People who live alone, or who find bending hard, want help with small chores. They want shoes and toys picked up, and things brought to the table. They need a wheeled home robot with two arms that does this unattended through a day.

It works in dry rooms with dust and crumbs, among chairs, children and pets. It must find its own way, see what its hands are doing and stop short of stairs. If the power fails, nothing that it holds up may drop. Anyone must be able to stop it by hand. A technician must be able to change the battery and the electronics without taking the robot apart.

| Need | Target or limit |
|---|---|
| Number made | 50 a year |
| Height when parked | 1,200 mm at most |
| Base footprint, arms aside | 380 mm wide, 430 mm deep at most |
| Mass | 25 kg at most |
| Payload | 1.5 kg in each hand, also at full stretch |
| Reach, shoulder joint to fingertips | 450 mm at least |
| Working heights | from the floor to a table of 750 mm |
| Width of things gripped | up to 65 mm |
| Driving speed on level floor | 0.2 m/s at least |
| Door strips crossed | 6 mm high |
| Stability, 1.5 kg in each hand | no tipping on a slope of 10° |
| Force on a hand caught under its body | 150 N at most |
| Running time | 12 h at a mean draw of 25 W |

The designer's answer:

**Floor to table with a short arm**

The hands must work on the floor and on a 750 mm table. A fixed shoulder 600 mm up would need 650 mm of arm to reach the floor 250 mm ahead. Held 30 mm short of the tips, 1.5 kg then asks 1.5 × 9.81 × 0.62 = 9.1 N m of the shoulder, before the longer arm's own weight.

So I raise the whole body instead. The pitch axis travels 450 mm, from 347 to 797 mm above the floor. Each arm has two 150 mm links and a hand, and reaches 150 + 150 + 62 + 142 = 504 mm. With the lift down, the tips touch the floor up to 365 mm ahead of the pitch axis.

The body rides in front of a 30 × 60 mm slotted aluminium mast, on a 15 mm profile rail with two blocks 111 mm apart. With both arms stretched and loaded, the pitching moment is about 40 N m, or 360 N on each block. A milled carriage joins the blocks to a 6 mm aluminium spine.

**What 1.5 kg asks of each joint**

At full stretch the load alone asks 1.5 × 9.81 × 0.474 = 7.0 N m of the shoulder. With the arm's weight, the estimates are 9.2 N m at the shoulder, 5.9 at the elbow and 2.9 at the wrist. A compact 12 V bus servo gives 1.6 N m rated, so direct drive fails at all three. A spring that balanced the arm's weight would remove only 2.2 of the 9.2 N m.

I put a planetary stage inside one ear of each fork: sun 11, planets 31, ring 73 teeth, module 0.4. It gives 1.6 × 6.64 × 0.93 = 9.9 N m rated and 15 at peak, at 60°/s. Sun and planets are hobbed and case hardened. The ring is 42CrMo4, and its tang drives the next link.

The servo's encoder now reads the same every 54° of the joint. Small tilt boards in the links and the base tell the turns apart from gravity, so no arm joint is homed.

The shoulder's swing axis is upright, so on a level floor no weight turns it and its servo drives directly. Two bearings 44 mm apart take the arm's 11 N m, about 250 N each. Roll also drives directly, on the servo's own bearings.

The shoulder has only 0.7 N m to spare, so the links must be light. They are sintered PA12 boxes, 57 × 32 mm. Behind the fork, 9.2 N m bends them to about 1 MPa. The ring's tang presses its pocket harder, to 6 × 9.2/(0.010 × 0.025²) = 9 MPa, so creep there is to be tested.

**A body that can rest on a hand but not press on it**

Raising the body with both loads takes about 100 N by estimate. A worm gearmotor with an 18-tooth pinion on a rack gives 125 N rated at 40 mm/s. The worm locks itself, so the body stays up without power.

Driven rigidly, that motor could press down with its peak of 420 N. A leadscrew would press down in the same way. I therefore put a sprag clutch between motor and pinion, which grips only to lift. The motor then lets the body down but cannot push it, and a hand can raise it at any time. At stall the motor puts 6 N m on the clutch, which is rated for 9.3. Five pressure-sensitive edges stop the lift when they are touched.

**Six wheels on an uneven floor**

Two rigid drive wheels would lose the floor whenever a caster stood on a strip. So four rigid casters make the stance, three in front under the arms' load and one behind. The two 100 mm drive wheels trail on sprung arms between them.

Each spring presses with 92 N at 29 mm from the pivot, and the axle lies at 80 mm: 92 × 29/80 = 33 N at the tyre, and about 36 N with the wheel's own weight. The wheel can drop 4.5 mm. Each wheel servo gives 1.0/0.05 = 20 N of push.

A 3.1 kg steel counterweight lies low round the mast's foot. Six tilted sensors watch the floor about 200 mm from the middle for stairs, and a low lidar looks ahead.

**Fingers that do not jam**

One pinion drives two opposed racks, each in one piece with its jaw, so both jaws open 38 mm. They slide on two 6 mm rods in PTFE-lined bushes. The fingers are 80 mm long and would bind in a short guide, so each jaw has a boss that reaches into the other. That makes the guide 22 mm long. Of 37 N at the rack, about 24 N should reach the middle of the finger. Holding 1.5 kg between rubber pads takes 15 N at a friction of 0.5.

**A day's energy, and wires that move**

Twelve hours at 25 W is 300 Wh. I take a bought 11.1 V, 40 Ah lithium-ion pack with 444 Wh, and stand it low between the drive wheels. Computer, cameras, lidar, servos and bearings are bought too.

Supply and USB climb to the body in a drag chain beside the mast. Each arm has a 1 mm² harness on a 15 A fuse, spliced behind each servo's plug, so that no servo's plug carries more than its own current. The leads loop outside the arm joints, and pass under the swing axis.

**Made fifty at a time**

No mould pays at this volume. Large covers, arms and grippers are sintered in PA12. Column covers, wheel arms and trays are printed in PETG. Chassis, deck, spine and shoulder plate are laser-cut 6 mm aluminium with tapped holes.

**Putting it together and getting back in**

Chassis, wheels and weights come first, then mast, deck and boards, then rail, carriage and spine. The rear covers go on before the body. Each arm is built on the bench, and its forks slide over the ring tangs. Battery, speaker, front drum, front skirt and lid go on last. They come off to the front, so the battery and the base's boards are changed with the robot whole. For the boards in the body, four screws free its upper shell, which lifts off with the head. The wheel modules drop out from below.

**Against the brief**

- Number made: met; no piece needs a mould.
- Height: met, 1,090 mm parked. The hat rises to 1,467 mm with the lift up.
- Footprint: met as drawn, 342 × 390 mm with the rear caster turned outward. Larger casters and folded feet must stay inside the limit; unfolded feet won't.
- Mass: open. My tally of pieces gives about 22 kg. The changes named below must fit in the 3 kg left, so the first robot must be weighed.
- Payload: not yet shown. The worst joint needs 9.2 of its 9.9 N m before brakes, grip springs and covers are added. The margin is thin and rests on an estimated arm weight, so full stretch and grip are to be tested.
- Reach: met, 504 mm.
- Working heights: met; the tips reach the floor, and the pitch axis rises to 797 mm, 47 above the table. With the lift up, a load may go only 350 mm out from the pitch axis, so full stretch stays open there until the feet are in.
- Gripped width: met, 76 mm.
- Speed: not yet shown. The servo's 270°/s at 12 V gives 0.236 m/s, but below 10.2 V even an unloaded wheel falls under 0.2. The stronger wheel servos must keep 229°/s; to be tested loaded and with a low battery.
- Door strips: missed from standstill, to be tested with a run-up. From standstill a 40 mm caster needs a push of about its own load to climb 6 mm. Two front casters meet a strip together, at roughly 40 N each, against 40 N rated from both wheels, so the robot needs a run-up. The drive wheels' arms already rest against the chassis plate, so they need 6 mm of upward travel, or they lift the robot. Larger casters and stronger wheel servos and springs must let it climb from standstill; their sizes are to be worked out. The chassis will rise, so the poses that stand 10° must be worked out again. The stair sensors must be reset too: they switch at 100 mm and now see the floor at about 70.
- Stability: missed with the lift up, and with loads held far out. Estimates with the lift up are 8.5° with arms folded, 2.5° at full stretch and 1.4° with the arms swung to one side. Folded, the centre of mass lies 108 mm inside the casters, and at full stretch only 34 at worst. The 3 kg that the mass limit leaves would move it about 23 mm. So the robot drives only where it stands 10°: arms folded and lift under 200 mm, or lift down and tools within 240 mm. Feet must fold out all round and lock before lift or arms leave these poses. How far is to be worked out, but it will pass the footprint limit: may it, while the robot stands?
- Force under the body: to be tested, 70 to 100 N expected, and at most 25 N more with brakes and grip springs.
- Running time: met, 444/25 = 17.8 h. Brakes held open will add to the 25 W; a mean of up to 444/12 = 37 W still lasts the 12 h.
- Power failure: missed in part. The body stays up, but the arms have no brakes and sink slowly against a braking resistor, and the grippers lose their drive, so a thing held may slip out. Swing, pitch, elbow and wrist need brakes that close without power but slip under a firm push, so that nobody stays pinned, and each gripper a spring that holds 1.5 kg alone. Together they may use up no more than the shoulder's spare 0.7 N m and the lift's spare 25 N, and the links must make room for them.
- Stopping by hand: met; a latching button behind the column's top cuts every drive. Without brakes, loaded arms then sink as in a power failure.
- Access: met for the battery and for the boards in base and body. It is missed for the tilt boards in the arms, as each can be reached only with its joint opened. These boards must move under screwed covers on the outside of upper arm, forearm and wrist. Where covers and leads stay clear of the moving links is to be worked out.
- Stairs: stopping distance is to be tested.
- Finding its way and seeing its hands: not yet shown. A camera on each gripper looks at the fingers, but the lidar scans only about 88 mm above the floor. How the robot sees table edges is to be worked out, then tested among chairs.

Other weak spots: the joints have no seals against dust. The gaps beside each ring gear, 0.1 and 0.2 mm, are too narrow for felt, so they are packed with grease, and the ball bearings are bought with rubber seals. A long run among dust and crumbs must show whether that is enough. On a 10° slope a stretched arm asks 1.9 N m of the swing servo, above its rated 1.6, so there the swing brake must hold the arm between moves.

The model that follows still lacks the larger casters with their servos and springs, the drive wheels' upward travel, the feet, the brakes, the grip springs, the covers for the tilt boards and the stair sensors' new switching distance. It can't be released until they are all in it and tested.

design.py (build123d, millimetres) builds the pieces and their assembly, and ends with product, the parts list, where each made piece names the folder of its shop programs. Part 1 of 5:

FILE: design.py
"""1: a wheeled home robot with a lift column and two five-axis arms. Right and left are the robot's own."""

import math

from build123d import *


# ---------------------------------------------------------------- sizes

HEIGHT = 1090
WALL = 3  # of the large covers
PLATE = 6  # of the flat plates
SHEET, BEND_R = 3, 4  # of the bent brackets
CLEAR = {2.2: 2.5, 2.5: 2.9, 2.9: 3.2, 3: 3.4, 4: 4.5, 5: 5.5, 8: 9}  # clearance holes, by screw
SINK_D = {3: 6.72, 4: 8.96, 5: 11.2}  # the heads of ISO 10642
PILOT = {2.2: 1.9, 2.9: 2.5}  # for tapping screws
BOND = 0.3  # the play of a bonded seat in a print, which outlasts its scatter
SEAT_K5 = 0.01  # what a bearing's seat has over its bore
INSERT_L = {3: 6, 4: 8, 5: 8}  # the shop's stock heat-set inserts, which take a hole 1 over their thread


def polar(r, angle):
    """A place r from the middle, so many degrees round from the front toward +x."""
    return r * math.sin(math.radians(angle)), -r * math.cos(math.radians(angle))


def grid(xs, ys):
    return [(x, y) for x in xs for y in ys]


def shifted(spots, to):
    return [(to[0] + x, to[1] + y) for x, y in spots]


def turned(spots, at):
    """The spots of something that lies at x, y and an angle."""
    x, y, angle = at
    cos, sin = math.cos(math.radians(angle)), math.sin(math.radians(angle))
    return [(x + u * cos - v * sin, y + u * sin + v * cos) for u, v in spots]


def both(v, middle=0):
    return middle - v, middle + v


# Bus servo, STS case. Its axis is z with the horn at +z, and its body runs toward +x.
SERVO_NOSE, SERVO_TAIL, SERVO_W, SERVO_H = 10.2, 35, 24.8, 32
HORN_D, HORN_T, HORN_Z = 20, 3, 19.3
HORN_HOLES = [polar(7, a) for a in (45, 135, 225, 315)]  # four M3 on a circle of 14
SERVO_SCREW_X, SERVO_SCREW_Y = 31, 10
SERVO_SCREWS = grid((SERVO_SCREW_X,), both(SERVO_SCREW_Y))
SERVO_PLUG_X = (12, 20)  # the two bus sockets, in the face away from the horn
PLUG_WAY_X, PLUG_WAY_HALF = (11.7, 21), 10.8  # a window over both of them
POCKET_W, POCKET_H, POCKET_END = SERVO_W + 0.3, SERVO_H + 0.2, SERVO_TAIL + 0.1
SOCKET_MOUTH, SOCKET_HALF = 24, 19  # where a link's socket begins, and its half width under the screw heads
HORN_HOLE_D, HORN_BORE = 3.2, 6  # fine clearance and counterbore for the horn screws, which take the horn's whole thickness
HORN_GRIP, LINK_GRIP = 6 - HORN_T, 8 - HORN_T  # what M3x6 and M3x8 clamp

# The planetary stage on the servos of pitch, elbow and wrist, in the servo's frame. The sun drives, the carrier stands and the ring turns the next link
STAGE_MODULE, SUN_TEETH, PLANET_TEETH, STAGE_SHIFT, STAGE_BACKLASH, STAGE_EFFICIENCY = 0.4, 11, 31, 0.4, 0.02, 0.93
RING_TEETH = SUN_TEETH + 2 * PLANET_TEETH
STAGE_RATIO, PLANET_R, RING_TIP_D = RING_TEETH / SUN_TEETH, STAGE_MODULE * (SUN_TEETH + PLANET_TEETH) / 2, STAGE_MODULE * (RING_TEETH - 2 - 2 * STAGE_SHIFT)
PLANET_ANGLES, PLANET_PIN, PLANET_BORE, PLANET_ROOM_D, PIN_GRIP = (0, 120, 240), (4, 14), 4.04, 13.7, 0.02
PLANET_SPOTS = [polar(PLANET_R, 90 + a) for a in PLANET_ANGLES]
SPLINE_D, SPLINE_ROOT_D, SPLINE_TEETH, SPLINE_L = 5.9, 5.56, 25, HORN_T  # the 25T servo spline
COUPLING_WAY_D, COUPLING_D = 9, 8.97  # the carrier's reamed bore runs on the coupling, and so is centred on the servo's shaft
CARRIER_D, CARRIER_T, CARRIER_H, CARRIER_TAIL, CARRIER_CORNER_R = 30.1, 2.5, 5.7, 68, 5
SHORT_CARRIER_TAIL, CARRIER_SCREWS, CARRIER_SCREW_D = 46.5, grid((41.5,), both(14)), 4.2  # at the shoulder, where there is no room for a long tail
RING_R, RING_Z, RING_T, RING_PLAY = 17, SERVO_H / 2 + CARRIER_T + 0.2, 10, 0.06
PLANET_Z = (SERVO_H / 2 + CARRIER_H + 0.1, RING_Z + RING_T)
RING_SEAT_L = PLANET_Z[0] - RING_Z
CHEEK_D, CHEEK_T, CHEEK_Z = 33, 2.5, PLANET_Z[1] + 0.1  # it holds the pins' outer ends, on three pillars between the planets
PILLAR_D, PILLAR_H, PILLAR_THREAD_L, CHEEK_SCREWS = (14, 27.2), CHEEK_Z - SERVO_H / 2, 7, [polar(10.5, 150 + a) for a in PLANET_ANGLES]
TANG_W, TANG_ROOT, TANG_END, TANG_SCREW_AT, EAR_CUT = 10, 28, 56, 42, 18
TANG_PLAY, TANG_CHIP_ROOM = 0.04, 3.5  # the tang is milled, and its pocket is broached after printing
STAGE_OFFSET = 2  # the servo lies so far off its link's middle, toward the idler. The sizes below are from the link's middle
IDLER_FACE, GEAR_FACE, RING_MIDDLE = HORN_Z + STAGE_OFFSET, SERVO_H / 2 - STAGE_OFFSET, RING_Z + RING_T / 2 - STAGE_OFFSET

# Skirt, lidar pod, drum and lid
SKIRT_R, SKIRT_Z, SKIRT_EDGE_Z, SKIRT_TOP_Z, SKIRT_BLEND = 171, 55, 103, 114, 10
SKIRT_LUG_R, FRONT_SKIRT_LUGS, REAR_SKIRT_LUGS = 158, (-71, -38, 38, 71), (-80, -38, 38, 80)
POD_W, POD_FRONT, POD_TOP_Z, HOOD_Z, POD_BLEND = 60.4, -211, 81, 100, 20
LIDAR_W, LIDAR_H, LIDAR_Y, LIDAR_Z = 55.6, 41.3, -181, SKIRT_Z + WALL
LIDAR_SCREWS = grid(both(21.5), both(21.5))  # M2.5 at 43
LIDAR_LEAD_X, LIDAR_WAY = -15, (-38, -141)  # its lead hangs in a loop beside the pod, from a hole in the chassis plate to one in the pod's floor
DRUM_R, DRUM_Z, DRUM_TOP_Z, DRUM_MOUTH_R, DRUM_WALL = 152, 108, 290, 139, 2.5
GRILLE_D, GRILLE_PITCH, GRILLE_Z = 2.5, 5.2, 226
GRILLE_ROWS = (24, 26, 28, 30, 30, 30, 30, 28, 26, 24)
DRUM_LUGS, DRUM_FOOT_R, LID_SCREW_R = (-84, -53, 53, 84), 127.5, 137  # of each half
ALL_DRUM_LUGS = [a + turn for turn in (0, 180) for a in DRUM_LUGS]
LID_LUGS, SHELF_LUGS = (-96, -53, 53, 96), (-127, 127)
LID_HOLE_D = 3.8  # wide for M3, as the screws of lid and shelf stand far apart on two prints
LID_R, LID_BAND_R, LID_TOP_Z = 142, 131, 305
PLINTH_Z, PLINTH_Y, PLINTH_HALF, SHELF_Y = LID_TOP_Z, 58, 96, 70  # the level under the column, and where its shelf parts from the lid
START_BUTTON_AT, MAIN_SWITCH_AT, JACK_AT, SHELF_LEG_AT = (77, 85), (-80, 81), (-76, 100), (58, 77)

# Chassis and wheels
CHASSIS_R, CHASSIS_Z, CHASSIS_NOTCH_Y = 167.5, 58, -152.5
CHASSIS_TOP = CHASSIS_Z + PLATE
FRONT_CASTERS, REAR_CASTER = [polar(142, 0), polar(149, -60), polar(149, 60)], polar(147, 180)
CASTERS = [*FRONT_CASTERS, REAR_CASTER]
CASTER_D, CASTER_W, CASTER_TRAIL, CASTER_PLATE_D = 40, 17, 12, 28
WHEEL_D, WHEEL_W, WHEEL_SERVO_X, WHEEL_X = 100, 24, 88, 34  # the middle of the tyre, and the face of the dished web, from the servo's middle
WHEEL_WEB_X = HORN_Z + 25 - HORN_T  # under the heads of M3x25
AXLE_Y, AXLE_Z = 50, WHEEL_D / 2
HUB_BEARING, HUB_BEARING_X, HUB_BOSS_D = (25, 37, 7), 24, 46  # 6805
HUB_SEAT_D, HUB_COLLAR_D, HUB_RECESS, HUB_SPIGOT = HUB_BEARING[0] + SEAT_K5, 28, 1.5, (7.9, 4)
WHEEL_MOUNT_Y, WHEEL_TAIL_Y, WHEEL_TAIL_HALF = (-41, HUB_BOSS_D / 2), 39, CHASSIS_Z - AXLE_Z  # from here on x is outward from the servo's middle, and y behind the axle
WHEEL_ARM_X, WHEEL_ARM_HALF, PIVOT_Y, PIVOT_D, PIVOT_L, PIVOT_PLAY = (-SERVO_H / 2, 13.4), 7.5, -80, 6, 40, 0.3  # each wheel trails on a sprung arm
PIVOT_X, WHEEL_BRACKET_TOP = sum(WHEEL_ARM_X) / 2, 28
WHEEL_BRACKET_SCREWS, SPRING_HOUSE_Y = grid(both(27), (-82, -60)), (-61, -41.5)
SPRING_Y, SPRING_SEAT_Z, SPRING_D, SPRING_WIRE, SPRING_L, SPRING_FREE = -51, 2, 14, 2.2, 22, 25.5  # 92 N; with its own weight the wheel presses down with 36 N, and with 21 N when fully down
STOP_SCREW_AT, STOP_SHOULDER, STOP_THREAD, STOP_HEAD_D = (11, 31), (6, 20), (5, 9.5), 10  # the arm's tail lies between the chassis plate and this screw's head
STOP_PLAY, STOP_RECESS = 2, 2.5  # round its shoulder and head, and how far the head sinks into the tail
WHEEL_DROOP = round(math.degrees((STOP_SHOULDER[1] - 2 * WHEEL_TAIL_HALF + STOP_RECESS) / (STOP_SCREW_AT[1] + STOP_HEAD_D / 2 - PIVOT_Y)), 2)  # 4.5 at the wheel
CLIFF_R, CLIFF_ANGLES, CLIFF_TILT, CLIFF_SENSOR = 150, (-150, -81, -25, 25, 81, 150), 45, (14, 26, 6.5)  # each sees the floor about 200 from the middle
WEDGE_DROP, WEDGE_FOOT, WEDGE_SCREW, WEDGE_WAY, CLIFF_WAY_D, CLIFF_SCREW_X = 5.5, (22, 3), (-6, 15), (7, 17), 10, -7
BATTERY, BATTERY_Y, TRAY_FLOOR, MAT_T = (181, 77, 167), 57, 4, 2  # it lies across, over the drive wheels
BATTERY_Z = TRAY_FLOOR + MAT_T
BATTERY_TERMINALS, BATTERY_TRAY_SCREWS, BATTERY_KERB = grid((-78,), both(24)), grid(both(50), both(25)), 8
STRAP_W, STRAP_T = 25, 1.5
WEIGHT_T, WEIGHT_FRONT, WEIGHT_HALF, WEIGHT_LAYERS, WEIGHT_WAY_D, WEIGHT_NUT_D = 20, 99.5, 79, 2, 11, 16  # 3.1 kg round the mast's foot, against the arms' load
LOWER_WEIGHT_R, UPPER_WEIGHT_R, UPPER_WEIGHT_LEFT, WEIGHT_BOLTS = 164, 142.5, -66, grid((-48, 34), (110,))  # inside the skirt, and inside the drum

# Deck and what stands on it
DECK_R, DECK_Z = 146, 252
DECK_TOP = DECK_Z + PLATE
POSTS, POST_D, POST_THREAD_L = grid(both(105), (-45,)) + grid(both(86), (106,)), 12, 14
DECK_WAYS, DECK_WAY_D = [(0, -108), (-106, 0), (106, 0)], 22
SPEAKER, SPEAKER_Y = (100, 21, 45), -117
SPEAKER_SCREWS, SPEAKER_HOLDER_SCREWS = grid(both(46), both(18)), grid(both(24), (-106,))
TRAY_T, TRAY_BOSS = 3, 9
BASE_TRAY_X, BASE_TRAY_Y, BASE_TRAY_SCREWS = both(98), (-88, 66), [(-88, -34), (90, -34), (-88, 52), (88, 52)]
POWER_BOARD, POWER_BOARD_AT, BOARD_T, BOARD_R = (140, 84), (0, 24, 0), 1.6, 3  # boards lie at x, y and an angle, with 40 free before each USB socket
POWER_BOARD_HOLES = grid(both(65), both(37)) + [(25, -37)]
POWER_PLUGS = {"battery": (-54, -18), "right arm": (14, 28), "left arm": (31, 28), "lift": (48, 28), "wheels": (56, -24),
               "switch": (-52, 36), "charge": (-39, 36), "converter": (-26, 36), "stop": (-14, 36), "start": (-3, 36), "sense": (1, 27.5)}
COMPUTER, COMPUTER_AT, COMPUTER_HOLES = (85, 56), (-36, -54, 0), grid((-39, 19), both(24.5))  # M2.5 at 58 x 49
CONVERTER, CONVERTER_AT, CONVERTER_HOLES = (46, 24), (72, -54, 90), [(-20, -9), (20, 9)]
ADAPTER, WHEEL_ADAPTER_AT, ADAPTER_HOLES = (42, 33), (40, -104, -90), grid(both(18.5), both(14))
TILT_BOARD, TILT_BOARD_R, TILT_BOARD_HOLES, BASE_TILT_AT = (26, 15), 2, grid(both(9.5), (4,)), (84, 28, 90)  # its socket opens toward -y

# Mast, rail and rack
MAST_W, MAST_D, MAST_SLOT_PITCH, MAST_TOP = 60, 30, 30, 1076  # 30 x 60 profile with slots of 8
RAIL_X, MAST_FRONT = 8, 99
MAST_X, MAST_Y, MAST_REAR = RAIL_X - MAST_SLOT_PITCH / 2, MAST_FRONT + MAST_D / 2, MAST_FRONT + MAST_D
RACK_SLOT_X = RAIL_X - MAST_SLOT_PITCH
MAST_CORES, MAST_THREAD_L = [(RACK_SLOT_X, MAST_Y), (RAIL_X, MAST_Y)], 22
SLOT_W, SLOT_LIP, SLOT_ROOM, SLOT_DEPTH = 8.2, 2.2, 16.5, 9
MAST_BRACKET_LEG, MAST_BRACKET_HOLE = 28, 19
LIFT_TRAVEL = 450
RAIL_W, RAIL_H, RAIL_Z, RAIL_L, RAIL_PITCH, RAIL_END = 15, 10, 438, 620, 40, 10  # MGN15
RAIL_HOLES = [RAIL_END + RAIL_PITCH * k for k in range(16)]
RAIL_SCREWS = RAIL_HOLES[:1] + RAIL_HOLES[1::2]
BLOCK_W, BLOCK_L, BLOCK_H, BLOCK_HOLES = 32, 59, 16, grid(both(12.5), both(12.5))  # MGN15H
BLOCK_Z = (RAIL_Z + BLOCK_L / 2, RAIL_Z + RAIL_L - LIFT_TRAVEL - BLOCK_L / 2)
RAIL_STOP_W, RAIL_STOP_L = 20, 10
LIFT_MODULE, LIFT_TEETH, LIFT_BACKLASH, PINION_Z = 1.5, 18, 0.12, sum(BLOCK_Z) / 2
LIFT_PITCH, LIFT_PINION_R = math.pi * LIFT_MODULE, LIFT_MODULE * LIFT_TEETH / 2
RACK_TEETH, RACK_H, RACK_W = 105, 15, 20
RACK_L, RACK_Z = RACK_TEETH * LIFT_PITCH, PINION_Z - 4.5 * LIFT_PITCH
RACK_HOLES = [56 + 105 * k for k in range(5)]
HOME_SENSOR_Z, CLAMP_Z = 462, (335, 640)
CHAIN_W, CHAIN_T, CHAIN_R, CHAIN_X, CHAIN_Y = 16, 10, 18, 35.5, 98  # the drag chain stands beside the mast, with its bow on top
CHAIN_END_L, CHAIN_FLOOR, CHAIN_TAB, CHAIN_MOVING_Z, CHAIN_FIXED_Z, CHAIN_BOW_Z = 16, 1.5, 8, 452, 672, 690

# Column covers
COLUMN_X, COLUMN_SLOT_X, COLUMN_SLOT_TOP, CAP_Z = (-64, 52), (-24, 30), 1069, 1084
COLUMN_Y, COLUMN_WALL, COLUMN_REAR_R = (70, 134), 2.5, 24
COVER_H, COVER_LIP, COVER_SCREW_Z = 194, 5, (40, 155)  # four sections
COVER_Z = [PLINTH_Z + COVER_H * k for k in range(4)]
STOP_BUTTON_AT, STOP_BUTTON_Z, STOP_HOOD, STOP_WAY = (-28, 152), 1062, (36, 42), (-40, 1026)  # on a hood behind the column's top

# Torso, head and hat
TORSO_W, TORSO_CORNER_R, TORSO_TOP_R = 200, 50, 40
TORSO_D, TORSO_Y = 150, -35
TORSO_Z, SEAM_Z, TORSO_TOP_Z = 331, 555, 796
SEAM_LIP_T, SEAM_LIP_PLAY = 1.5, 0.8  # both shells seat on the spine, and the lip only backs their seam
HEAD_R, HEAD_CHIN_R, HEAD_RIM_Z = 101, 65, 918
HEAD_SCREWS, NECK_D, HEAD_FLOOR = [polar(26, a) for a in (45, 135, 225, 315)], 24, 6
EYE_W, EYE_H, EYE_X, EYE_Z, EYE_SEAT_Y = 15, 25, 39.5, 858.5, -81
HAT_LINE = [(9, 994.5), (29, 987.5), (51, 975.5), (71, 960), (90, 941), (107, 919), (118, 902), (125, 889)]  # radius, height
KNOB_R, KNOB_Z = 12.3, 1005
FINGER_GAP = 25  # head and hat keep so far from the column that they pass
HEAD_BACK_Y = COLUMN_Y[0] - FINGER_GAP - TORSO_Y
HAT_ROD_L, HEAD_BOSS_Z = 200, 809  # the rod that draws the hat onto the head

# Carriage and torso frame
SPINE_REAR = TORSO_Y + TORSO_D / 2 - WALL
SPINE_FRONT, SPINE_HALF, SPINE_TOP = SPINE_REAR - PLATE, 49, 735
FLOOR_Z = TORSO_Z + 1
FLOOR_TOP = FLOOR_Z + PLATE
CARRIAGE_X, CARRIAGE_H, CARRIAGE_D = (-21, 27), 160, MAST_FRONT - BLOCK_H - SPINE_REAR
CARRIAGE_REBATE_X, CARRIAGE_REBATE_Y, CARRIAGE_GRIP = -10, 36, 12.5
CARRIAGE_SCREWS, CARRIAGE_THREAD_L, CLAMP_THREAD_L, CARRIAGE_R = grid((-14, RAIL_X), both(70)), 13, 9, 2
CARRIAGE_BLOCK_HOLES = [(RAIL_X + u, z - PINION_Z + v) for z in BLOCK_Z for u, v in BLOCK_HOLES]
LIFT_BEARING, LIFT_BEARING_Y, PINION_WAY_D = (17, 35, 10), 33, 31.5  # 6003; its seat ends so deep in the carriage
CLUTCH, CUP_D, CUP_START = (12, 32, 10), 36, SPINE_FRONT + 3.5  # a CSK12 sprag clutch, bonded into a cup on the motor's shaft
CUP_FLOOR, CUP_GAP, CUP_RELIEF_D, CUP_PLAY = 12, 1, 28, 0.04
LIFT_SEAT_D, LIFT_LEAD_D = LIFT_BEARING[1] - 0.02, CUP_D + 1.5  # N7 under the ring, and wider round the cup
SHAFT_START, SHAFT_TEETH_AT, SHAFT_L, SHAFT_STUB_D = CUP_START + CUP_FLOOR + CUP_GAP, 30, 40.5, CLUTCH[0] + 0.02  # n6 in the clutch
SCALLOP_D, SCALLOP_AT = 16, (RACK_SLOT_X - 3.5, RACK_Z + RACK_HOLES[0] - PINION_Z)  # for the key of the rack's lowest screw
SHAFT_NECK_D, SHAFT_SEAT_D, SHAFT_COLLAR_D = 16.8, LIFT_BEARING[0] + SEAT_K5, 20
MOTOR_SHAFT_D, MOTOR_FLAT, MOTOR_SHAFT_L, GEARBOX_T, D_BORE_PLAY = 8, 3, 15, 30, 0.02
MOTOR_SCREWS = grid(both(17), (-17, 33))
GUSSET_X, GUSSET_LEG, GUSSET_TAB, GUSSET_HOLE, GUSSET_SCREWS = 23, 90, 26, 18, (28, 78)
SHELL_SCREW_X, LOWER_SHELL_SCREW_Z, UPPER_SHELL_SCREW_Z = 43, (455, 535), (575, 724)
SHELL_LUGS = grid(both(22), (-99,))
FLOOR_WAYS, FLOOR_WAY_D, SPINE_WAY = grid(both(76), (-22,)), 16, (RAIL_X, 427)
CARRIAGE_CLAMP_Y, CLAMP_H, CLAMP_CABLES = 24, 9, (-11.5, -6, 6, 11.5)
CORE_D, USB_D, CLAMP_PINCH = 2, 3.4, 0.2  # the first groove takes USB, each of the others a pair of cores
EDGE_W, EDGE_H, EDGE_PLAN, EDGE_Y, EDGE_R = 8, 6, (188, 124), -28, 44  # the safety edge under the shoulder plate
CARRIAGE_EDGE_Y, CARRIAGE_EDGE_L, GUIDE_FOOT = 69, 44, 23  # short ones lie across the mouth of the column's slot: on the carriage, and under it on a foot below the cables
TORSO_TRAY_Z, TORSO_TRAY, TORSO_TRAY_SCREWS = 693, (132, 114), [(0, -35), (-38, -3), (38, -3)]
ARM_ADAPTERS_AT, HUB, HUB_AT, HUB_HOLES = [(x, -39, 180) for x in both(44)], (65, 30), (-30, 40, 0), grid(both(29), both(11.5))  # their sockets face down
LIFT_DRIVER, LIFT_DRIVER_AT, LIFT_DRIVER_HOLES = (36, 30), (42, 30, 0), [(-15, -12), (15, 12)]

# Arms
SHOULDER_X, SHOULDER_Y, SHOULDER_Z = 114, -127, 347
SWING_RISE, MOUNT_ANGLE, SHOULDER_L = 4, 42, 69  # the swing servo lies horn down, higher than the pitch axis, and points into the torso's corner
MOUNT_HALF, MOUNT_R, MOUNT_L, MOUNT_SCREWS, MOUNT_GRIP = 15.5, 19, 86, grid(both(9), (55, 78)), 20
MOUNT_FOOT_Z = FLOOR_TOP - SHOULDER_Z - SWING_RISE
MOUNT_EDGE_Y, MOUNT_EDGE_L, MOUNT_RIB = 30, 30, 3  # a safety edge over the lid's rim, on a rib that brings it lower than the shoulder bracket
HARNESS_SHAFT_HALF, HARNESS_SHAFT_Y = 5.5, (37, 43)
LOWER_BEARING, UPPER_BEARING, SWING_HUB_L, SWING_COLLAR, SWING_EAR = (20, 32, 7), (10, 19, 5), 10, 1, 5  # 6804 and 6800 take the arm's moment
JOURNAL_COLLAR, JOURNAL_CHAMFER = 2.8, 0.3
MOUNT_Z = (SWING_COLLAR - HORN_Z - SWING_HUB_L, POCKET_H / 2 + 1 + UPPER_BEARING[2])  # the outer faces of the two bearings
SWING_FORK_Z = (SWING_RISE + MOUNT_Z[0] - SWING_COLLAR, SWING_RISE + MOUNT_Z[1] + SWING_COLLAR)
EYELET_X, EYELET_Y, EYELET_W, EYELET_TOP = (-35, -29), -8, 24, 68
LINK_L, LINK_W, LINK_D, LINK_R = 150, 57, 32, 7
EAR_R, EAR_TAPER_Z, WINDOW_Z, CORE_DEPTH = 11.5, 50, 33, 21
CASE_SCREW_DEPTHS = (20, 23.5)  # where the heads bear, from the servo's middle: on the idler's side, and over the carrier
WRIST_BACK, WRIST_RISE, WRIST_HALF_H, WRIST_SERVO_Z = 23.5, 4, 16, 43
WRIST_L = WRIST_SERVO_Z + HORN_Z
LINK_TILT_AT, WRIST_TILT_AT = (0, -2.7, 50), (-2, 7.5, WRIST_BACK - 2)  # each tilt board lies across its link and faces the fork

# Gripper: z along the tool from the roll horn, y toward the camera
GRIP_HUB_Z, GRIP_SERVO_Z, GRIP_HALF, GRIP_TOP = 2.5, 22.7, 15.5, 18
GRIP_PLATE_Z, FRAME_W, FRAME_H, FRAME_EAR = (42.3, 45.2), 112, 42, 4
GRIP_MODULE, GRIP_TEETH, GRIP_BACKLASH, GRIP_TEETH_Z = 1.5, 18, 0.2, (45.5, 55.5)
GRIP_PINION_R, JAW_RACK_BACK = GRIP_MODULE * GRIP_TEETH / 2, 18.4
ROD_D, ROD_Y, ROD_Z, ROD_L, ROD_THREAD_L = 6, 19.5, 62, FRAME_W - 2 * FRAME_EAR, 7
JAW_W, JAW_Z, FINGER_TIP_Z, FINGER_ROOT_H, FINGER_TIP = 14, both(6, ROD_Z), 142, 42, (8, 15)
JAW_TRAVEL, JAW_TOOTH_PITCH = ROD_L / 2 - JAW_W, 4
JAW_FIN_T, JAW_FIN_Y, FINGER_RIB_T, FINGER_RIB_Z = 2.5, 31, 3, 85
BUSH_D, BUSH_BORE, BUSH_L = 8, 6.06, 6
JAW_BOSS_L = 8  # on one rod a jaw reaches so far into the other jaw, which lengthens its guide
JAW_RECESS_L, JAW_RECESS_MOUTH = JAW_BOSS_L + 0.2, 5  # the recess for that boss is open to the back, up to so far inside the rod
BUSHES = [(-JAW_BOSS_L, ROD_Y), (JAW_W - BUSH_L, ROD_Y), (JAW_W - BUSH_L, -ROD_Y)]
PAD_T, PAD_PROUD, PAD_MARGIN, PAD_Z, PAD_GROOVE = 2, 0.5, 2.5, (71, 139), (1, 0.3)  # ribbed rubber, let into each finger
JAW_TEETH_Z = [FINGER_TIP_Z - 5 - JAW_TOOTH_PITCH * k for k in range(17)]
CAMERA_Y, CAMERA_Z, CAMERA_TILT, CAMERA_PLATE, CAMERA_PLATE_T, CAMERA_BOARD_Z = 61, 5, 24, 35, 4.5, -6
CAMERA_SCREWS, HOLDER_SCREWS, HOLDER_FOOT = grid(both(14), both(14)), grid(both(8), (27,)), 5  # 32 board, holes at 28

# Each arm: its side, then the angles of its axes as it stands, and how far each jaw is open
ARM_AXES = ("swing", "pitch", "elbow", "wrist", "roll")
POSE = {"right": (-1, 25, -27, 17, 120, 2, 7), "left": (1, -17, -37, 42, 68, 1, 3)}
PITCH_RANGE, ELBOW_RANGE, WRIST_RANGE, SWING_HALF, ROLL_HALF = (-38, 152), (-100, 100), (-80, 122), 100, 150


# ---------------------------------------------------------------- features

def pad(xs, ys, zs, mode=Mode.ADD):
    """A block between the limits given along x, y and z."""
    with Locations((sum(xs) / 2, sum(ys) / 2, sum(zs) / 2)):
        Box(abs(xs[1] - xs[0]), abs(ys[1] - ys[0]), abs(zs[1] - zs[0]), mode=mode)


def pocket(xs, ys, zs):
    pad(xs, ys, zs, Mode.SUBTRACT)


def bosses(d, span, spots=((0, 0),), axis="z", mode=Mode.ADD):
    """Round bosses over a span along an axis, at spots given on the two other axes."""
    middle = sum(span) / 2
    place = {"x": lambda u, v: Pos(middle, u, v) * Rot(0, 90, 0), "y": lambda u, v: Pos(u, middle, v) * Rot(90, 0, 0), "z": lambda u, v: Pos(u, v, middle)}[axis]
    with Locations(*[place(u, v) for u, v in spots]):
        Cylinder(d / 2, abs(span[1] - span[0]), mode=mode)


def holes(d, span, spots=((0, 0),), axis="z"):
    bosses(d, span, spots, axis, Mode.SUBTRACT)


def at_height(z):
    return Plane.XY.offset(z)


def at_x(x):
    """A sketch plane with y to the right and z up."""
    return Plane.YZ.offset(x)


def at_y(y):
    """A sketch plane with x to the right and z up; it extrudes toward -y."""
    return Plane.XZ.offset(-y)


def rims(part, radius, *heights):
    """The round edges of that radius at those heights."""
    return [e for e in part.edges().filter_by(GeomType.CIRCLE) if abs(e.radius - radius) < 0.01 and any(abs(e.arc_center.Z - z) < 0.01 for z in heights)]


def gear_sketch(module, teeth, backlash, shift=0, tip=1, root=1.25):
    """Involute teeth of 20 degrees, the first of them on +x. shift, tip and root are in modules."""
    pitch_r, angle = module * teeth / 2, math.radians(20)
    base_r, tip_r, root_r = pitch_r * math.cos(angle), pitch_r + (shift + tip) * module, pitch_r + (shift - root) * module
    foot_r, thick = max(base_r, root_r), (math.pi / 2 + 2 * shift * math.tan(angle)) * module - backlash
    involute = lambda r: math.sqrt((r / base_r) ** 2 - 1) - math.acos(base_r / r)
    half = lambda r: thick / (2 * pitch_r) + involute(pitch_r) - involute(max(r, base_r))
    spot = lambda r, a: (r * math.cos(a), r * math.sin(a))
    step = 2 * math.pi / teeth
    with BuildLine(mode=Mode.PRIVATE) as tooth:
        for side in (-1, 1):
            if root_r < foot_r:
                Line(spot(root_r, side * half(root_r)), spot(foot_r, side * half(foot_r)))
            ThreePointArc(*[spot(r, side * half(r)) for r in (foot_r, (foot_r + tip_r) / 2, tip_r)])
        ThreePointArc(*[spot(tip_r, side * half(tip_r)) for side in (-1, 0, 1)])
        ThreePointArc(spot(root_r, half(root_r)), spot(root_r, step / 2), spot(root_r, step - half(root_r)))
    face = Face(Wire([edge.rotate(Axis.Z, 360 * k / teeth) for k in range(teeth) for edge in tooth.edges()]))
    return face if face.normal_at().Z > 0 else -face


def rack_gap(module, backlash):
    """The corners of one gap between rack teeth: along the rack from its middle, and above the pitch line."""
    half = lambda v: (math.pi * module / 2 + backlash) / 2 + v * math.tan(math.radians(20))
    root = -1.25 * module
    return [(-half(module), module), (-half(root), root), (half(root), root), (half(module), module)]


# ---------------------------------------------------------------- base covers

def skirt_half(lugs, with_pod):  # the ring parts at its sides, as it is wider than the powder bed
    with BuildPart() as skirt:
        with BuildSketch(Plane.XZ) as section:
            mouth, inner = DRUM_R + 0.3, SKIRT_R - WALL
            with BuildLine():
                Polyline((inner, SKIRT_EDGE_Z - 1.5), (inner, SKIRT_Z), (SKIRT_R, SKIRT_Z), (SKIRT_R, SKIRT_EDGE_Z))
                RadiusArc((SKIRT_R, SKIRT_EDGE_Z), (mouth, SKIRT_TOP_Z), -26)
                Line((mouth, SKIRT_TOP_Z), (mouth, SKIRT_TOP_Z - WALL))
                RadiusArc((mouth, SKIRT_TOP_Z - WALL), (inner, SKIRT_EDGE_Z - 1.5), 23)
            make_face()
            fillet(section.vertices().sort_by_distance((SKIRT_R, SKIRT_EDGE_Z, 0))[0], SKIRT_BLEND)
        revolve(axis=Axis.Z)
        split(bisect_by=at_y(-0.1))
        with BuildSketch(at_height(CHASSIS_TOP)):  # lugs that lie on the chassis plate
            for angle in lugs:
                with Locations(Rot(0, 0, angle) * Pos(0, -SKIRT_LUG_R - 2)):
                    RectangleRounded(14, 18, 2)
        extrude(amount=11)
        holes(5, (CHASSIS_TOP, CHASSIS_TOP + 9.5), [polar(SKIRT_LUG_R, a) for a in lugs])
        if with_pod:
            for z, top, front, width, nose_r, r in ((SKIRT_Z, POD_TOP_Z, POD_FRONT, POD_W, 7, SKIRT_R), (HOOD_Z, SKIRT_EDGE_Z, POD_FRONT + 2, POD_W - 4, 23, SKIRT_R - 1.5)):
                with BuildSketch(at_height(z)) as plan:  # the lidar's tub, then the hood over it
                    Circle(r)
                    with Locations((0, front / 2)):
                        RectangleRounded(width, -front, nose_r)
                    fillet([v for v in plan.vertices() if v.Y < 0 and abs(math.hypot(v.X, v.Y) - r) < 0.01 and abs(v.X) < width], POD_BLEND)
                    Circle(SKIRT_R - WALL + 0.5, mode=Mode.SUBTRACT)
                    with Locations((0, front)):
                        Rectangle(2 * width, 120, mode=Mode.INTERSECT)
                extrude(amount=top - z)
            pad(both(POD_W / 2), (LIDAR_Y, CHASSIS_NOTCH_Y - 1), (SKIRT_Z, LIDAR_Z))
            holes(CASTER_PLATE_D + 6, (SKIRT_Z, LIDAR_Z), FRONT_CASTERS[:1])
            with BuildSketch(at_height(LIDAR_Z)):
                with Locations((0, LIDAR_Y + 10)):
                    RectangleRounded(LIDAR_W + 0.4, LIDAR_W + 20.4, 5)
            extrude(amount=HOOD_Z - LIDAR_Z, mode=Mode.SUBTRACT)
            holes(CLEAR[2.5], (SKIRT_Z, LIDAR_Z), [(x, LIDAR_Y + y) for x, y in LIDAR_SCREWS])
            holes(12, (SKIRT_Z, LIDAR_Z), [(LIDAR_LEAD_X, LIDAR_Y)])
    return skirt.part


def make_front_skirt():
    return skirt_half(FRONT_SKIRT_LUGS, with_pod=True)


def make_rear_skirt():
    return skirt_half(REAR_SKIRT_LUGS, with_pod=False)


def drum_half(front):  # it parts at its sides, so that each half comes off past the column
    inner, under = DRUM_R - DRUM_WALL, DRUM_TOP_Z - DRUM_WALL
    with BuildPart() as drum:
        with BuildSketch(Plane.XZ) as wall:
            Polygon((inner - 6, DRUM_Z), (DRUM_R, DRUM_Z), (DRUM_R, DRUM_TOP_Z), (DRUM_MOUTH_R, DRUM_TOP_Z), (DRUM_MOUTH_R, under), (inner, under),
                    (inner, DRUM_Z + 3), (inner - 6, DRUM_Z + 3), align=None)
            fillet([v for v in wall.vertices() if v.X > DRUM_R - 0.1 and v.Y > under], 8)
            fillet([v for v in wall.vertices() if abs(v.X - inner) < 0.1 and abs(v.Y - under) < 0.1], 8 - DRUM_WALL)
        revolve(axis=Axis.Z)
        split(bisect_by=at_y(-0.1))
        for angle in DRUM_LUGS:  # each lug stands on the deck and carries the lid
            with BuildSketch(Plane.YZ.rotated((0, 0, angle))):
                Polygon((-122, DECK_TOP), (-150.5, DECK_TOP), (-150.5, DRUM_TOP_Z - 6), (-144, DRUM_TOP_Z), (-132, DRUM_TOP_Z), (-132, DECK_TOP + 5),
                        (-122, DECK_TOP + 5), align=None)
            extrude(amount=6, both=True)
        holes(CLEAR[4], (DECK_TOP, DECK_TOP + 5), [polar(DRUM_FOOT_R, a) for a in DRUM_LUGS])
        holes(4, (DRUM_TOP_Z - 8, DRUM_TOP_Z), [polar(LID_SCREW_R, a) for a in DRUM_LUGS if a in LID_LUGS or not front])
        if front:
            rows = [(GRILLE_Z + GRILLE_PITCH * (row - (len(GRILLE_ROWS) - 1) / 2), count) for row, count in enumerate(GRILLE_ROWS)]
            holes(GRILLE_D, (-DRUM_R - 1, -125), [(GRILLE_PITCH * (k - (count - 1) / 2), z) for z, count in rows for k in range(count)], "y")
        else:
            for side in (-1, 1):  # lips behind the seams
                with BuildSketch(at_height(DRUM_Z + 4)):
                    corners = [(inner - 2.4, 5), (inner - 2.4, -6), (inner + 1, -6), (inner + 1, -0.1), (inner - 0.4, -0.1), (inner - 0.4, 5)]
                    Polygon(*[(side * x, y) for x, y in corners][::side], align=None)
                extrude(amount=DRUM_TOP_Z - 10 - DRUM_Z - 4)
    return drum.part


def make_front_drum():
    return drum_half(front=True)


def make_rear_drum():
    return drum_half(front=False)


def drum_top():
    """The dome with the level under the column, from which lid and shelf are cut."""
    with BuildPart(mode=Mode.PRIVATE) as top:
        for inset, mode in ((0, Mode.ADD), (WALL, Mode.SUBTRACT)):  # the outside, then the room under it
            with BuildSketch(Plane.XZ):
                with BuildLine():
                    band = [] if inset else [(LID_R, DRUM_TOP_Z), (LID_R, DRUM_TOP_Z + 2), (LID_R - 1, DRUM_TOP_Z + WALL)]
                    Polyline((0, LID_TOP_Z - inset), (0, DRUM_TOP_Z), *band, (LID_BAND_R, DRUM_TOP_Z + WALL - inset))
                    TangentArc((0, LID_TOP_Z - inset), (LID_BAND_R, DRUM_TOP_Z + WALL - inset), tangent=(1, 0))
                make_face()
            revolve(axis=Axis.Z, mode=mode)
            with BuildSketch(at_height(DRUM_TOP_Z)):
                Circle(LID_R - 1 - inset)
                with Locations((0, PLINTH_Y + 60)):
                    RectangleRounded(2 * (PLINTH_HALF - inset), 120 - 2 * inset, 10 - inset, mode=Mode.INTERSECT)
            extrude(amount=PLINTH_Z - inset - DRUM_TOP_Z, mode=mode)
    return top.part


def make_lid():
    with BuildPart() as lid:
        add(drum_top())
        with BuildSketch(at_height(DRUM_TOP_Z)):  # the lip in the drum's mouth
            Circle(DRUM_MOUTH_R - 0.3)
            Circle(DRUM_MOUTH_R - 2.8, mode=Mode.SUBTRACT)
            with Locations(*[polar(LID_SCREW_R, a) for a in ALL_DRUM_LUGS]):
                Circle(9, mode=Mode.SUBTRACT)
        extrude(amount=-5)
        split(bisect_by=at_y(SHELF_Y - 0.4))
        holes(LID_HOLE_D, (DRUM_TOP_Z, PLINTH_Z), [polar(LID_SCREW_R, a) for a in LID_LUGS])
    return lid.part


def make_column_shelf():
    """The lid's rear part, which carries the controls and stays on. It is open to the front, and so comes off past the mast."""
    with BuildPart() as shelf:
        add(drum_top())
        split(bisect_by=at_y(SHELF_Y), keep=Keep.BOTTOM)
        bosses(8, (DECK_TOP, PLINTH_Z - 1), [SHELF_LEG_AT])  # a leg that stands on the deck
        with BuildSketch(at_height(PLINTH_Z)):
            with Locations((-2, MAST_REAR + 1 - 40)):
                RectangleRounded(92, 80, 10)
            with Locations(MAIN_SWITCH_AT):
                Rectangle(19.2, 13)
            with Locations(START_BUTTON_AT):
                Circle(6.1)
            with Locations(JACK_AT):
                Circle(4.1)
        extrude(amount=-WALL, mode=Mode.SUBTRACT)
        holes(LID_HOLE_D, (DRUM_TOP_Z, PLINTH_Z), [polar(LID_SCREW_R, a) for a in SHELF_LUGS])
        holes(5, (DRUM_TOP_Z, PLINTH_Z), [polar(DRUM_FOOT_R, a) for a in SHELF_LUGS])  # for the key of the rear drum's screws
    return shelf.part


# ---------------------------------------------------------------- chassis

CLIFF_FRAMES = [Rot(0, 0, angle) * Pos(0, -CLIFF_R, CHASSIS_Z) for angle in CLIFF_ANGLES]
CLIFF_SEAT = Pos(0, 0, -WEDGE_DROP) * Rot(180 - CLIFF_TILT, 0, 0)  # a sensor's back, with z along its beam
CLIFF_SCREWS, CLIFF_WAYS = ([turned([spot], (*polar(CLIFF_R, angle), angle))[0] for angle in CLIFF_ANGLES] for spot in (WEDGE_SCREW, WEDGE_WAY))
WHEEL_SCREWS, STOP_SCREWS = ([[(side * (WHEEL_SERVO_X + x), AXLE_Y + y) for x, y in spots] for side in (-1, 1)]
                             for spots in (shifted(WHEEL_BRACKET_SCREWS, (PIVOT_X, 0)), [STOP_SCREW_AT]))
SKIRT_SCREWS = [polar(SKIRT_LUG_R, a) for a in FRONT_SKIRT_LUGS] + [polar(SKIRT_LUG_R, a + 180) for a in REAR_SKIRT_LUGS]
MAST_BRACKET_SCREWS = grid((RACK_SLOT_X, RAIL_X), (MAST_FRONT - MAST_BRACKET_HOLE,))
CHASSIS_TAPS = {4: CLIFF_SCREWS + WHEEL_SCREWS[0] + WHEEL_SCREWS[1] + shifted(BATTERY_TRAY_SCREWS, (0, BATTERY_Y)), STOP_THREAD[0]: STOP_SCREWS[0] + STOP_SCREWS[1]}
DECK_TAPS = {4: [polar(DRUM_FOOT_R, a) for a in ALL_DRUM_LUGS] + MAST_BRACKET_SCREWS + BASE_TRAY_SCREWS + SPEAKER_HOLDER_SCREWS}


def make_chassis_plate():
    with BuildPart() as plate:
        with BuildSketch() as outline:
            Circle(CHASSIS_R)
            with Locations((0, CHASSIS_NOTCH_Y - 20)):
                RectangleRounded(POD_W + 4, 40, 3, mode=Mode.SUBTRACT)
            inner, (front, rear) = WHEEL_SERVO_X - SERVO_H / 2 - 10, (AXLE_Y + WHEEL_MOUNT_Y[0] - 1, AXLE_Y + WHEEL_MOUNT_Y[1] + 1)
            wheel_in, wheel_out = WHEEL_SERVO_X + WHEEL_X - WHEEL_W / 2 - 3, WHEEL_SERVO_X + WHEEL_X + WHEEL_W / 2 + 4
            wheel_front, wheel_rear = both(WHEEL_D / 2 + 3, AXLE_Y)
            (house_in, house_out), house_front = both(PIVOT_L / 2 + 0.5, WHEEL_SERVO_X + PIVOT_X), AXLE_Y + SPRING_HOUSE_Y[0] - 0.5
            corners = [(inner, front), (house_in, front), (house_in, house_front), (house_out, house_front), (house_out, wheel_front), (wheel_out, wheel_front),
                       (wheel_out, AXLE_Y + 7), (CHASSIS_R + 8, AXLE_Y + 7), (CHASSIS_R + 8, wheel_rear), (wheel_in, wheel_rear), (wheel_in, rear), (inner, rear)]
            for side in (-1, 1):  # ways for the wheel modules, which go in from below
                Polygon(*[(side * x, y) for x, y in corners][::side], align=None, mode=Mode.SUBTRACT)
            fillet([v for v in outline.vertices() if abs(v.X) > inner - 1 and v.Y > house_front - 1 and abs(v.Y) > 1], 1)
        extrude(amount=PLATE)
        holes(CLEAR[8], (0, PLATE), CASTERS + MAST_CORES + WEIGHT_BOLTS)
        holes(CLEAR[5], (0, PLATE), POSTS)
        holes(CLEAR[4], (0, PLATE), SKIRT_SCREWS)
        holes(CLIFF_WAY_D, (0, PLATE), CLIFF_WAYS)
        holes(FLOOR_WAY_D, (0, PLATE), [LIDAR_WAY])
        for d, spots in CHASSIS_TAPS.items():
            holes(d, (0, PLATE), spots)
    return plate.part


def weight(radius, left):
    """A plate of the counterweight, which lies round the mast. The lead of one stair sensor goes up through it, and that of the other past its corner."""
    with BuildPart() as plate:
        with BuildSketch() as outline:
            Circle(radius)
            with Locations((left, WEIGHT_FRONT)):
                Rectangle(WEIGHT_HALF - left, radius, align=Align.MIN, mode=Mode.INTERSECT)
            with Locations((MAST_X, MAST_FRONT)):
                Rectangle(MAST_W + 2, 2 * MAST_D + 2, mode=Mode.SUBTRACT)
            with Locations((UPPER_WEIGHT_LEFT, CLIFF_WAYS[0][1] + WEIGHT_WAY_D / 2 + 1)):
                Rectangle(MAST_D, MAST_D, align=Align.MAX, mode=Mode.SUBTRACT)
            fillet([v for v in outline.vertices() if abs(v.X) > 1], 2)
        extrude(amount=WEIGHT_T)
        holes(CLEAR[8], (0, WEIGHT_T), WEIGHT_BOLTS)
        holes(WEIGHT_WAY_D, (0, WEIGHT_T), CLIFF_WAYS[-1:])
    return plate.part


def make_lower_weight():
    with BuildPart() as plate:
        add(weight(LOWER_WEIGHT_R, -WEIGHT_HALF))
        holes(WEIGHT_NUT_D, (0, WEIGHT_T), [REAR_CASTER])
    return plate.part


def make_upper_weight():
    return weight(UPPER_WEIGHT_R, UPPER_WEIGHT_LEFT)


def make_deck():
    with BuildPart() as deck:
        with BuildSketch():
            Circle(DECK_R)
            with Locations((-2, MAST_FRONT + 30)):
                RectangleRounded(96, 61, 3, mode=Mode.SUBTRACT)
        extrude(amount=PLATE)
        holes(DECK_WAY_D, (0, PLATE), DECK_WAYS)
        holes(CLEAR[5], (0, PLATE), POSTS)
        holes(4, (0, PLATE), DECK_TAPS[4])
    return deck.part


def make_deck_post():
    length = DECK_Z - CHASSIS_TOP
    with BuildPart() as post:
        bosses(POST_D, (0, length))
        chamfer(post.edges().filter_by(GeomType.CIRCLE), 0.5)
        holes(5, (0, POST_THREAD_L))
        holes(5, (length - POST_THREAD_L, length))
        holes(4.2, (0, POST_THREAD_L + 3))
        holes(4.2, (length - POST_THREAD_L - 3, length))
    return post.part


def make_wheel_mount():
    """About the wheel's axle, x outward: a trailing arm, whose tail stops under the chassis plate. It is the same above and below, so it serves both sides."""
    inner, outer = -SERVO_H / 2, HUB_BEARING_X + HUB_BEARING[2]
    with BuildPart() as mount:
        pad((inner, SOCKET_HALF + 1), WHEEL_MOUNT_Y, both(CHASSIS_TOP - AXLE_Z - 0.2))
        with BuildSketch(at_height(-WHEEL_TAIL_HALF)):
            with Locations((1.5, WHEEL_TAIL_Y / 2)):
                RectangleRounded(SERVO_H + 3, WHEEL_TAIL_Y, 4)
        extrude(amount=2 * WHEEL_TAIL_HALF)
        pad(WHEEL_ARM_X, (PIVOT_Y, WHEEL_MOUNT_Y[0]), both(WHEEL_ARM_HALF))
        bosses(2 * WHEEL_ARM_HALF, WHEEL_ARM_X, [(PIVOT_Y, 0)], "x")
        bosses(HUB_BOSS_D, (7, outer), axis="x")
        pocket((inner, SERVO_H / 2), (-POCKET_END, SERVO_NOSE + 0.1), both(POCKET_W / 2))
        holes(HUB_BEARING[1] - 4, (SERVO_H / 2, outer), axis="x")
        holes(HUB_BEARING[1] + BOND, (HUB_BEARING_X, outer), axis="x")  # the bearing is bonded in
        chamfer([e for e in mount.edges().filter_by(GeomType.CIRCLE).group_by(Axis.X)[-1] if e.radius < 20], 0.5)
        holes(CLEAR[2.2], (0, outer), grid((-SERVO_SCREW_X,), both(SERVO_SCREW_Y)), "x")
        holes(PIVOT_D + 1, WHEEL_ARM_X, [(PIVOT_Y, 0)], "x")
        for side, end in zip((1, -1), WHEEL_ARM_X):
            holes(BUSH_D + BOND, (end, end + side * BUSH_L), [(PIVOT_Y, 0)], "x")  # the bushes are bonded in while they stand on the pin
            holes(SPRING_D + 0.8, (side * SPRING_SEAT_Z, side * WHEEL_ARM_HALF), [(PIVOT_X, SPRING_Y)])
            holes(STOP_HEAD_D + STOP_PLAY, (side * (WHEEL_TAIL_HALF - STOP_RECESS), side * WHEEL_TAIL_HALF), [STOP_SCREW_AT])
        holes(STOP_SHOULDER[0] + STOP_PLAY, both(WHEEL_TAIL_HALF), [STOP_SCREW_AT])
    return mount.part

def make_wheel_bracket():
    """At the axle's height, about the middle of the wheel's arm: two cheeks for its pivot under the chassis plate, and the spring's house, which rises through the plate."""
    (front, rear), under, gap = SPRING_HOUSE_Y, WHEEL_TAIL_HALF, (WHEEL_ARM_X[1] - WHEEL_ARM_X[0]) / 2 + PIVOT_PLAY
    (foot_x, first), (_, last) = WHEEL_BRACKET_SCREWS[-2:]
    with BuildPart() as bracket:
        with BuildSketch(at_x(-PIVOT_L / 2)):
            Polygon((PIVOT_Y, -under), (rear, 0), (rear, WHEEL_BRACKET_TOP), (front, WHEEL_BRACKET_TOP), (front, under), (PIVOT_Y, under), align=None)
            with Locations((PIVOT_Y, 0)):
                Circle(under)
        extrude(amount=PIVOT_L)
        with BuildSketch(at_height(under)):
            with Locations((0, (first + last) / 2)):
                RectangleRounded(2 * foot_x + 10, last - first + 10, 5)
        extrude(amount=-4)
        pocket(both(gap), (PIVOT_Y - 2 * under, rear), (-under, under + 0.5))
        holes(SPRING_D + 0.8, (under, SPRING_SEAT_Z + SPRING_L), [(0, SPRING_Y)])
        holes(PIVOT_D + BOND, both(PIVOT_L / 2), [(PIVOT_Y, 0)], "x")  # the pin is bonded in
        holes(CLEAR[4], (0, under), WHEEL_BRACKET_SCREWS)
    return bracket.part


def make_sensor_wedge():
    """Under the chassis plate, -y outward. It tilts a stair sensor so that it sees the floor outside the skirt; its spigot lines the lead's hole and keeps it from turning."""
    (foot_y, foot_t), half, face = WEDGE_FOOT, CLIFF_SENSOR[1] / 2, Plane(CLIFF_SEAT)
    run = WEDGE_DROP / math.tan(math.radians(CLIFF_TILT))
    with BuildPart() as wedge:
        with BuildSketch(at_x(-half)):
            Polygon((-run, 0), (run, -2 * WEDGE_DROP), (run + 3, -2 * WEDGE_DROP), (run + 5, -foot_t), (foot_y, -foot_t), (foot_y, 0), align=None)
        extrude(amount=2 * half)
        bosses(CLIFF_WAY_D - 0.4, (0, PLATE + 1), [WEDGE_WAY])
        holes(CLIFF_WAY_D - 3, (-foot_t, PLATE + 1), [WEDGE_WAY])
        holes(CLEAR[4], (-foot_t, 0), [WEDGE_SCREW])
        with BuildSketch(face):
            with Locations((CLIFF_SCREW_X, 0)):
                Circle(PILOT[2.9] / 2)
        extrude(amount=-10, mode=Mode.SUBTRACT)
    return wedge.part


def make_wheel_hub():
    """Along z from the horn's face: it caps the horn, runs in the bearing and centres the wheel."""
    shoulder, face = HUB_BEARING_X + HUB_BEARING[2] - HORN_Z, WHEEL_X - HORN_Z
    with BuildPart() as hub:
        bosses(HUB_SEAT_D, (-HUB_RECESS, shoulder))
        bosses(HUB_COLLAR_D, (shoulder, face))
        bosses(HUB_SPIGOT[0], (face, face + HUB_SPIGOT[1]))
        chamfer(rims(hub, HUB_SEAT_D / 2, -HUB_RECESS) + rims(hub, HUB_COLLAR_D / 2, face) + rims(hub, HUB_SPIGOT[0] / 2, face + HUB_SPIGOT[1]), 0.5)
        holes(HORN_D + 0.1, (-HUB_RECESS, 0))
        holes(CLEAR[3], (0, face), HORN_HOLES)
    return hub.part


def make_wheel_spring():
    with BuildPart() as spring:
        bosses(SPRING_D, (0, SPRING_L))
        holes(SPRING_D - 2 * SPRING_WIRE, (0, SPRING_L))
    return spring.part


def make_battery_tray():
    """The battery lifts over the low kerb in front and slides out between the posts. Its strap passes under the floor."""
    wide, deep, high = BATTERY[0] + 5.6, BATTERY[1] + 5.6, 26
    with BuildPart() as tray:
        with BuildSketch():
            RectangleRounded(wide, deep, 4)
        extrude(amount=high)
        with BuildSketch(at_height(TRAY_FLOOR)):
            RectangleRounded(BATTERY[0] + 0.6, BATTERY[1] + 0.6, 1.5)
        extrude(amount=high, mode=Mode.SUBTRACT)
        pocket(both(wide / 2), (-deep / 2, 6 - deep / 2), (BATTERY_Z + BATTERY_KERB, high))
        pocket(both(STRAP_W / 2 + 1), both(deep / 2), (0, STRAP_T + 0.3))
        for side in (-1, 1):
            pocket(both(STRAP_W / 2 + 1), (side * BATTERY[1] / 2, side * deep / 2), (0, high))
        with Locations(*[(x, y, TRAY_FLOOR) for x, y in BATTERY_TRAY_SCREWS]):
            CounterSinkHole(CLEAR[4] / 2, SINK_D[4] / 2, counter_sink_angle=90)
    return tray.part


def make_battery_mat():
    """It lies in the tray, and keeps the pack off the heads of the tray's screws."""
    with BuildPart() as mat:
        with BuildSketch():
            RectangleRounded(*BATTERY[:2], 2)
        extrude(amount=MAT_T)
    return mat.part


def make_speaker_holder():
    """It hangs under the deck, with the speaker on its front."""
    drop = DECK_Z - GRILLE_Z + 1
    with BuildPart() as holder:
        pad(both(SPEAKER[0] / 2), (0, 4), (-drop - SPEAKER[2] / 2, 0))
        pad(both(33), (0, 17), (-4, 0))
        for x in both(31.5):
            with BuildSketch(at_x(x)):
                Polygon((4, -4), (4, -30), (17, -4), align=None)
            extrude(amount=1.5, both=True)
        bosses(7, (0, 9), shifted(SPEAKER_SCREWS, (0, -drop)), "y")
        pocket(both(DECK_WAY_D / 2 + 4), (0, 17), (-4, 0))  # room for the deck's grommet
        holes(16, (0, 4), [(0, -drop)], "y")
        holes(CLEAR[4], (-4, 0), [(x, y - SPEAKER_Y) for x, y in SPEAKER_HOLDER_SCREWS])
        holes(PILOT[2.9], (0, 9), shifted(SPEAKER_SCREWS, (0, -drop)), "y")
    return holder.part


BASE_TRAY_BOSSES = turned(COMPUTER_HOLES, COMPUTER_AT) + turned(CONVERTER_HOLES, CONVERTER_AT) + turned(ADAPTER_HOLES, WHEEL_ADAPTER_AT)
BASE_TRAY_BOSSES += turned(TILT_BOARD_HOLES, BASE_TILT_AT)
TORSO_TRAY_BOSSES = [spot for at in ARM_ADAPTERS_AT for spot in turned(ADAPTER_HOLES, at)] + turned(HUB_HOLES, HUB_AT) + turned(LIFT_DRIVER_HOLES, LIFT_DRIVER_AT)


def make_base_tray():
    with BuildPart() as tray:
        with BuildSketch():
            with Locations((0, sum(BASE_TRAY_Y) / 2)):
                RectangleRounded(BASE_TRAY_X[1] - BASE_TRAY_X[0], BASE_TRAY_Y[1] - BASE_TRAY_Y[0], 6)
            Circle(118, mode=Mode.INTERSECT)
            with Locations((WHEEL_ADAPTER_AT[0], WHEEL_ADAPTER_AT[1] + 4)):
                RectangleRounded(ADAPTER[1] + 3, ADAPTER[0] + 11, 4)
            with Locations(*DECK_WAYS[1:]):
                Circle(DECK_WAY_D / 2 + 3, mode=Mode.SUBTRACT)
            with Locations(*SPEAKER_HOLDER_SCREWS):  # for the tips of these screws
                Circle(4, mode=Mode.SUBTRACT)
            with Locations(POWER_BOARD_AT[:2]):
                with GridLocations(65, 0, 2, 1):
                    RectangleRounded(48, 50, 6, mode=Mode.SUBTRACT)
        extrude(amount=TRAY_T)
        bosses(5.6, (0, TRAY_BOSS), BASE_TRAY_BOSSES)
        bosses(7, (0, TRAY_BOSS), turned(POWER_BOARD_HOLES, POWER_BOARD_AT))
        holes(PILOT[2.2], (1, TRAY_BOSS), BASE_TRAY_BOSSES)
        holes(PILOT[2.9], (0, TRAY_BOSS), turned(POWER_BOARD_HOLES, POWER_BOARD_AT))
        holes(CLEAR[4], (0, TRAY_T), BASE_TRAY_SCREWS)
    return tray.part


def make_power_board():
    with BuildPart() as board:
        with BuildSketch():
            RectangleRounded(*POWER_BOARD, BOARD_R)
        extrude(amount=BOARD_T)
        holes(CLEAR[2.9], (0, BOARD_T), POWER_BOARD_HOLES)
    return board.part


def make_tilt_board():
    with BuildPart() as board:
        with BuildSketch():
            RectangleRounded(*TILT_BOARD, TILT_BOARD_R)
        extrude(amount=BOARD_T)
        holes(CLEAR[2.2], (0, BOARD_T), TILT_BOARD_HOLES)
    return board.part


# ---------------------------------------------------------------- column

def mast_section():
    """The profile's outline and its hollow, about its middle: two slots in each wide face and one in each narrow face."""
    slot = [(-SLOT_W / 2, 0), (-SLOT_W / 2, SLOT_LIP), (-SLOT_ROOM / 2, SLOT_LIP), (-SLOT_ROOM / 2, 5), (-4.2, SLOT_DEPTH), (4.2, SLOT_DEPTH), (SLOT_ROOM / 2, 5),
        (SLOT_ROOM / 2, SLOT_LIP), (SLOT_W / 2, SLOT_LIP), (SLOT_W / 2, 0)]
    w, d = MAST_W / 2, MAST_D / 2
    half = [(-w + 1, -d), *[(x + u, v - d) for x in both(MAST_SLOT_PITCH / 2) for u, v in slot], (w - 1, -d), (w, 1 - d), *[(w - v, u) for u, v in slot], (w, d - 1)]
    hollow = [(-4.5, -12.8), (4.5, -12.8), (4.5, -9), (9, -4.5), (9, 4.5), (4.5, 9)]
    return half + [(-x, -y) for x, y in half], hollow + [(-x, -y) for x, y in hollow]


def make_mast():
    length, cores = MAST_TOP - CHASSIS_TOP, grid(both(MAST_SLOT_PITCH / 2), (0,))
    outline, hollow = mast_section()
    with BuildPart() as mast:
        with BuildSketch():
            Polygon(*outline, align=None)
            Polygon(*hollow, align=None, mode=Mode.SUBTRACT)
        extrude(amount=length)
        holes(6.8, (0, length), cores)
        holes(8, (0, MAST_THREAD_L), cores)
        holes(8, (length - MAST_THREAD_L, length), cores)
    return mast.part


def make_mast_bracket():
    """An angle, about its outer corner: one leg lies on the deck toward -y, the other stands against the mast."""
    with BuildPart() as bracket:
        with BuildSketch(at_x(-MAST_W / 2)) as section:
            Polygon((0, 0), (0, MAST_BRACKET_LEG), (-SHEET, MAST_BRACKET_LEG), (-SHEET, SHEET), (-MAST_BRACKET_LEG, SHEET), (-MAST_BRACKET_LEG, 0), align=None)
            fillet(section.vertices().sort_by_distance((0, 0, 0))[1], BEND_R)
            fillet(section.vertices().sort_by_distance((0, 0, 0))[0], BEND_R + SHEET)
        extrude(amount=MAST_W)
        holes(CLEAR[4], (0, SHEET), grid(both(MAST_SLOT_PITCH / 2), (-MAST_BRACKET_HOLE,)))
        holes(CLEAR[4], (-SHEET, 0), grid(both(MAST_SLOT_PITCH / 2), (MAST_BRACKET_HOLE,)), "y")
    return bracket.part
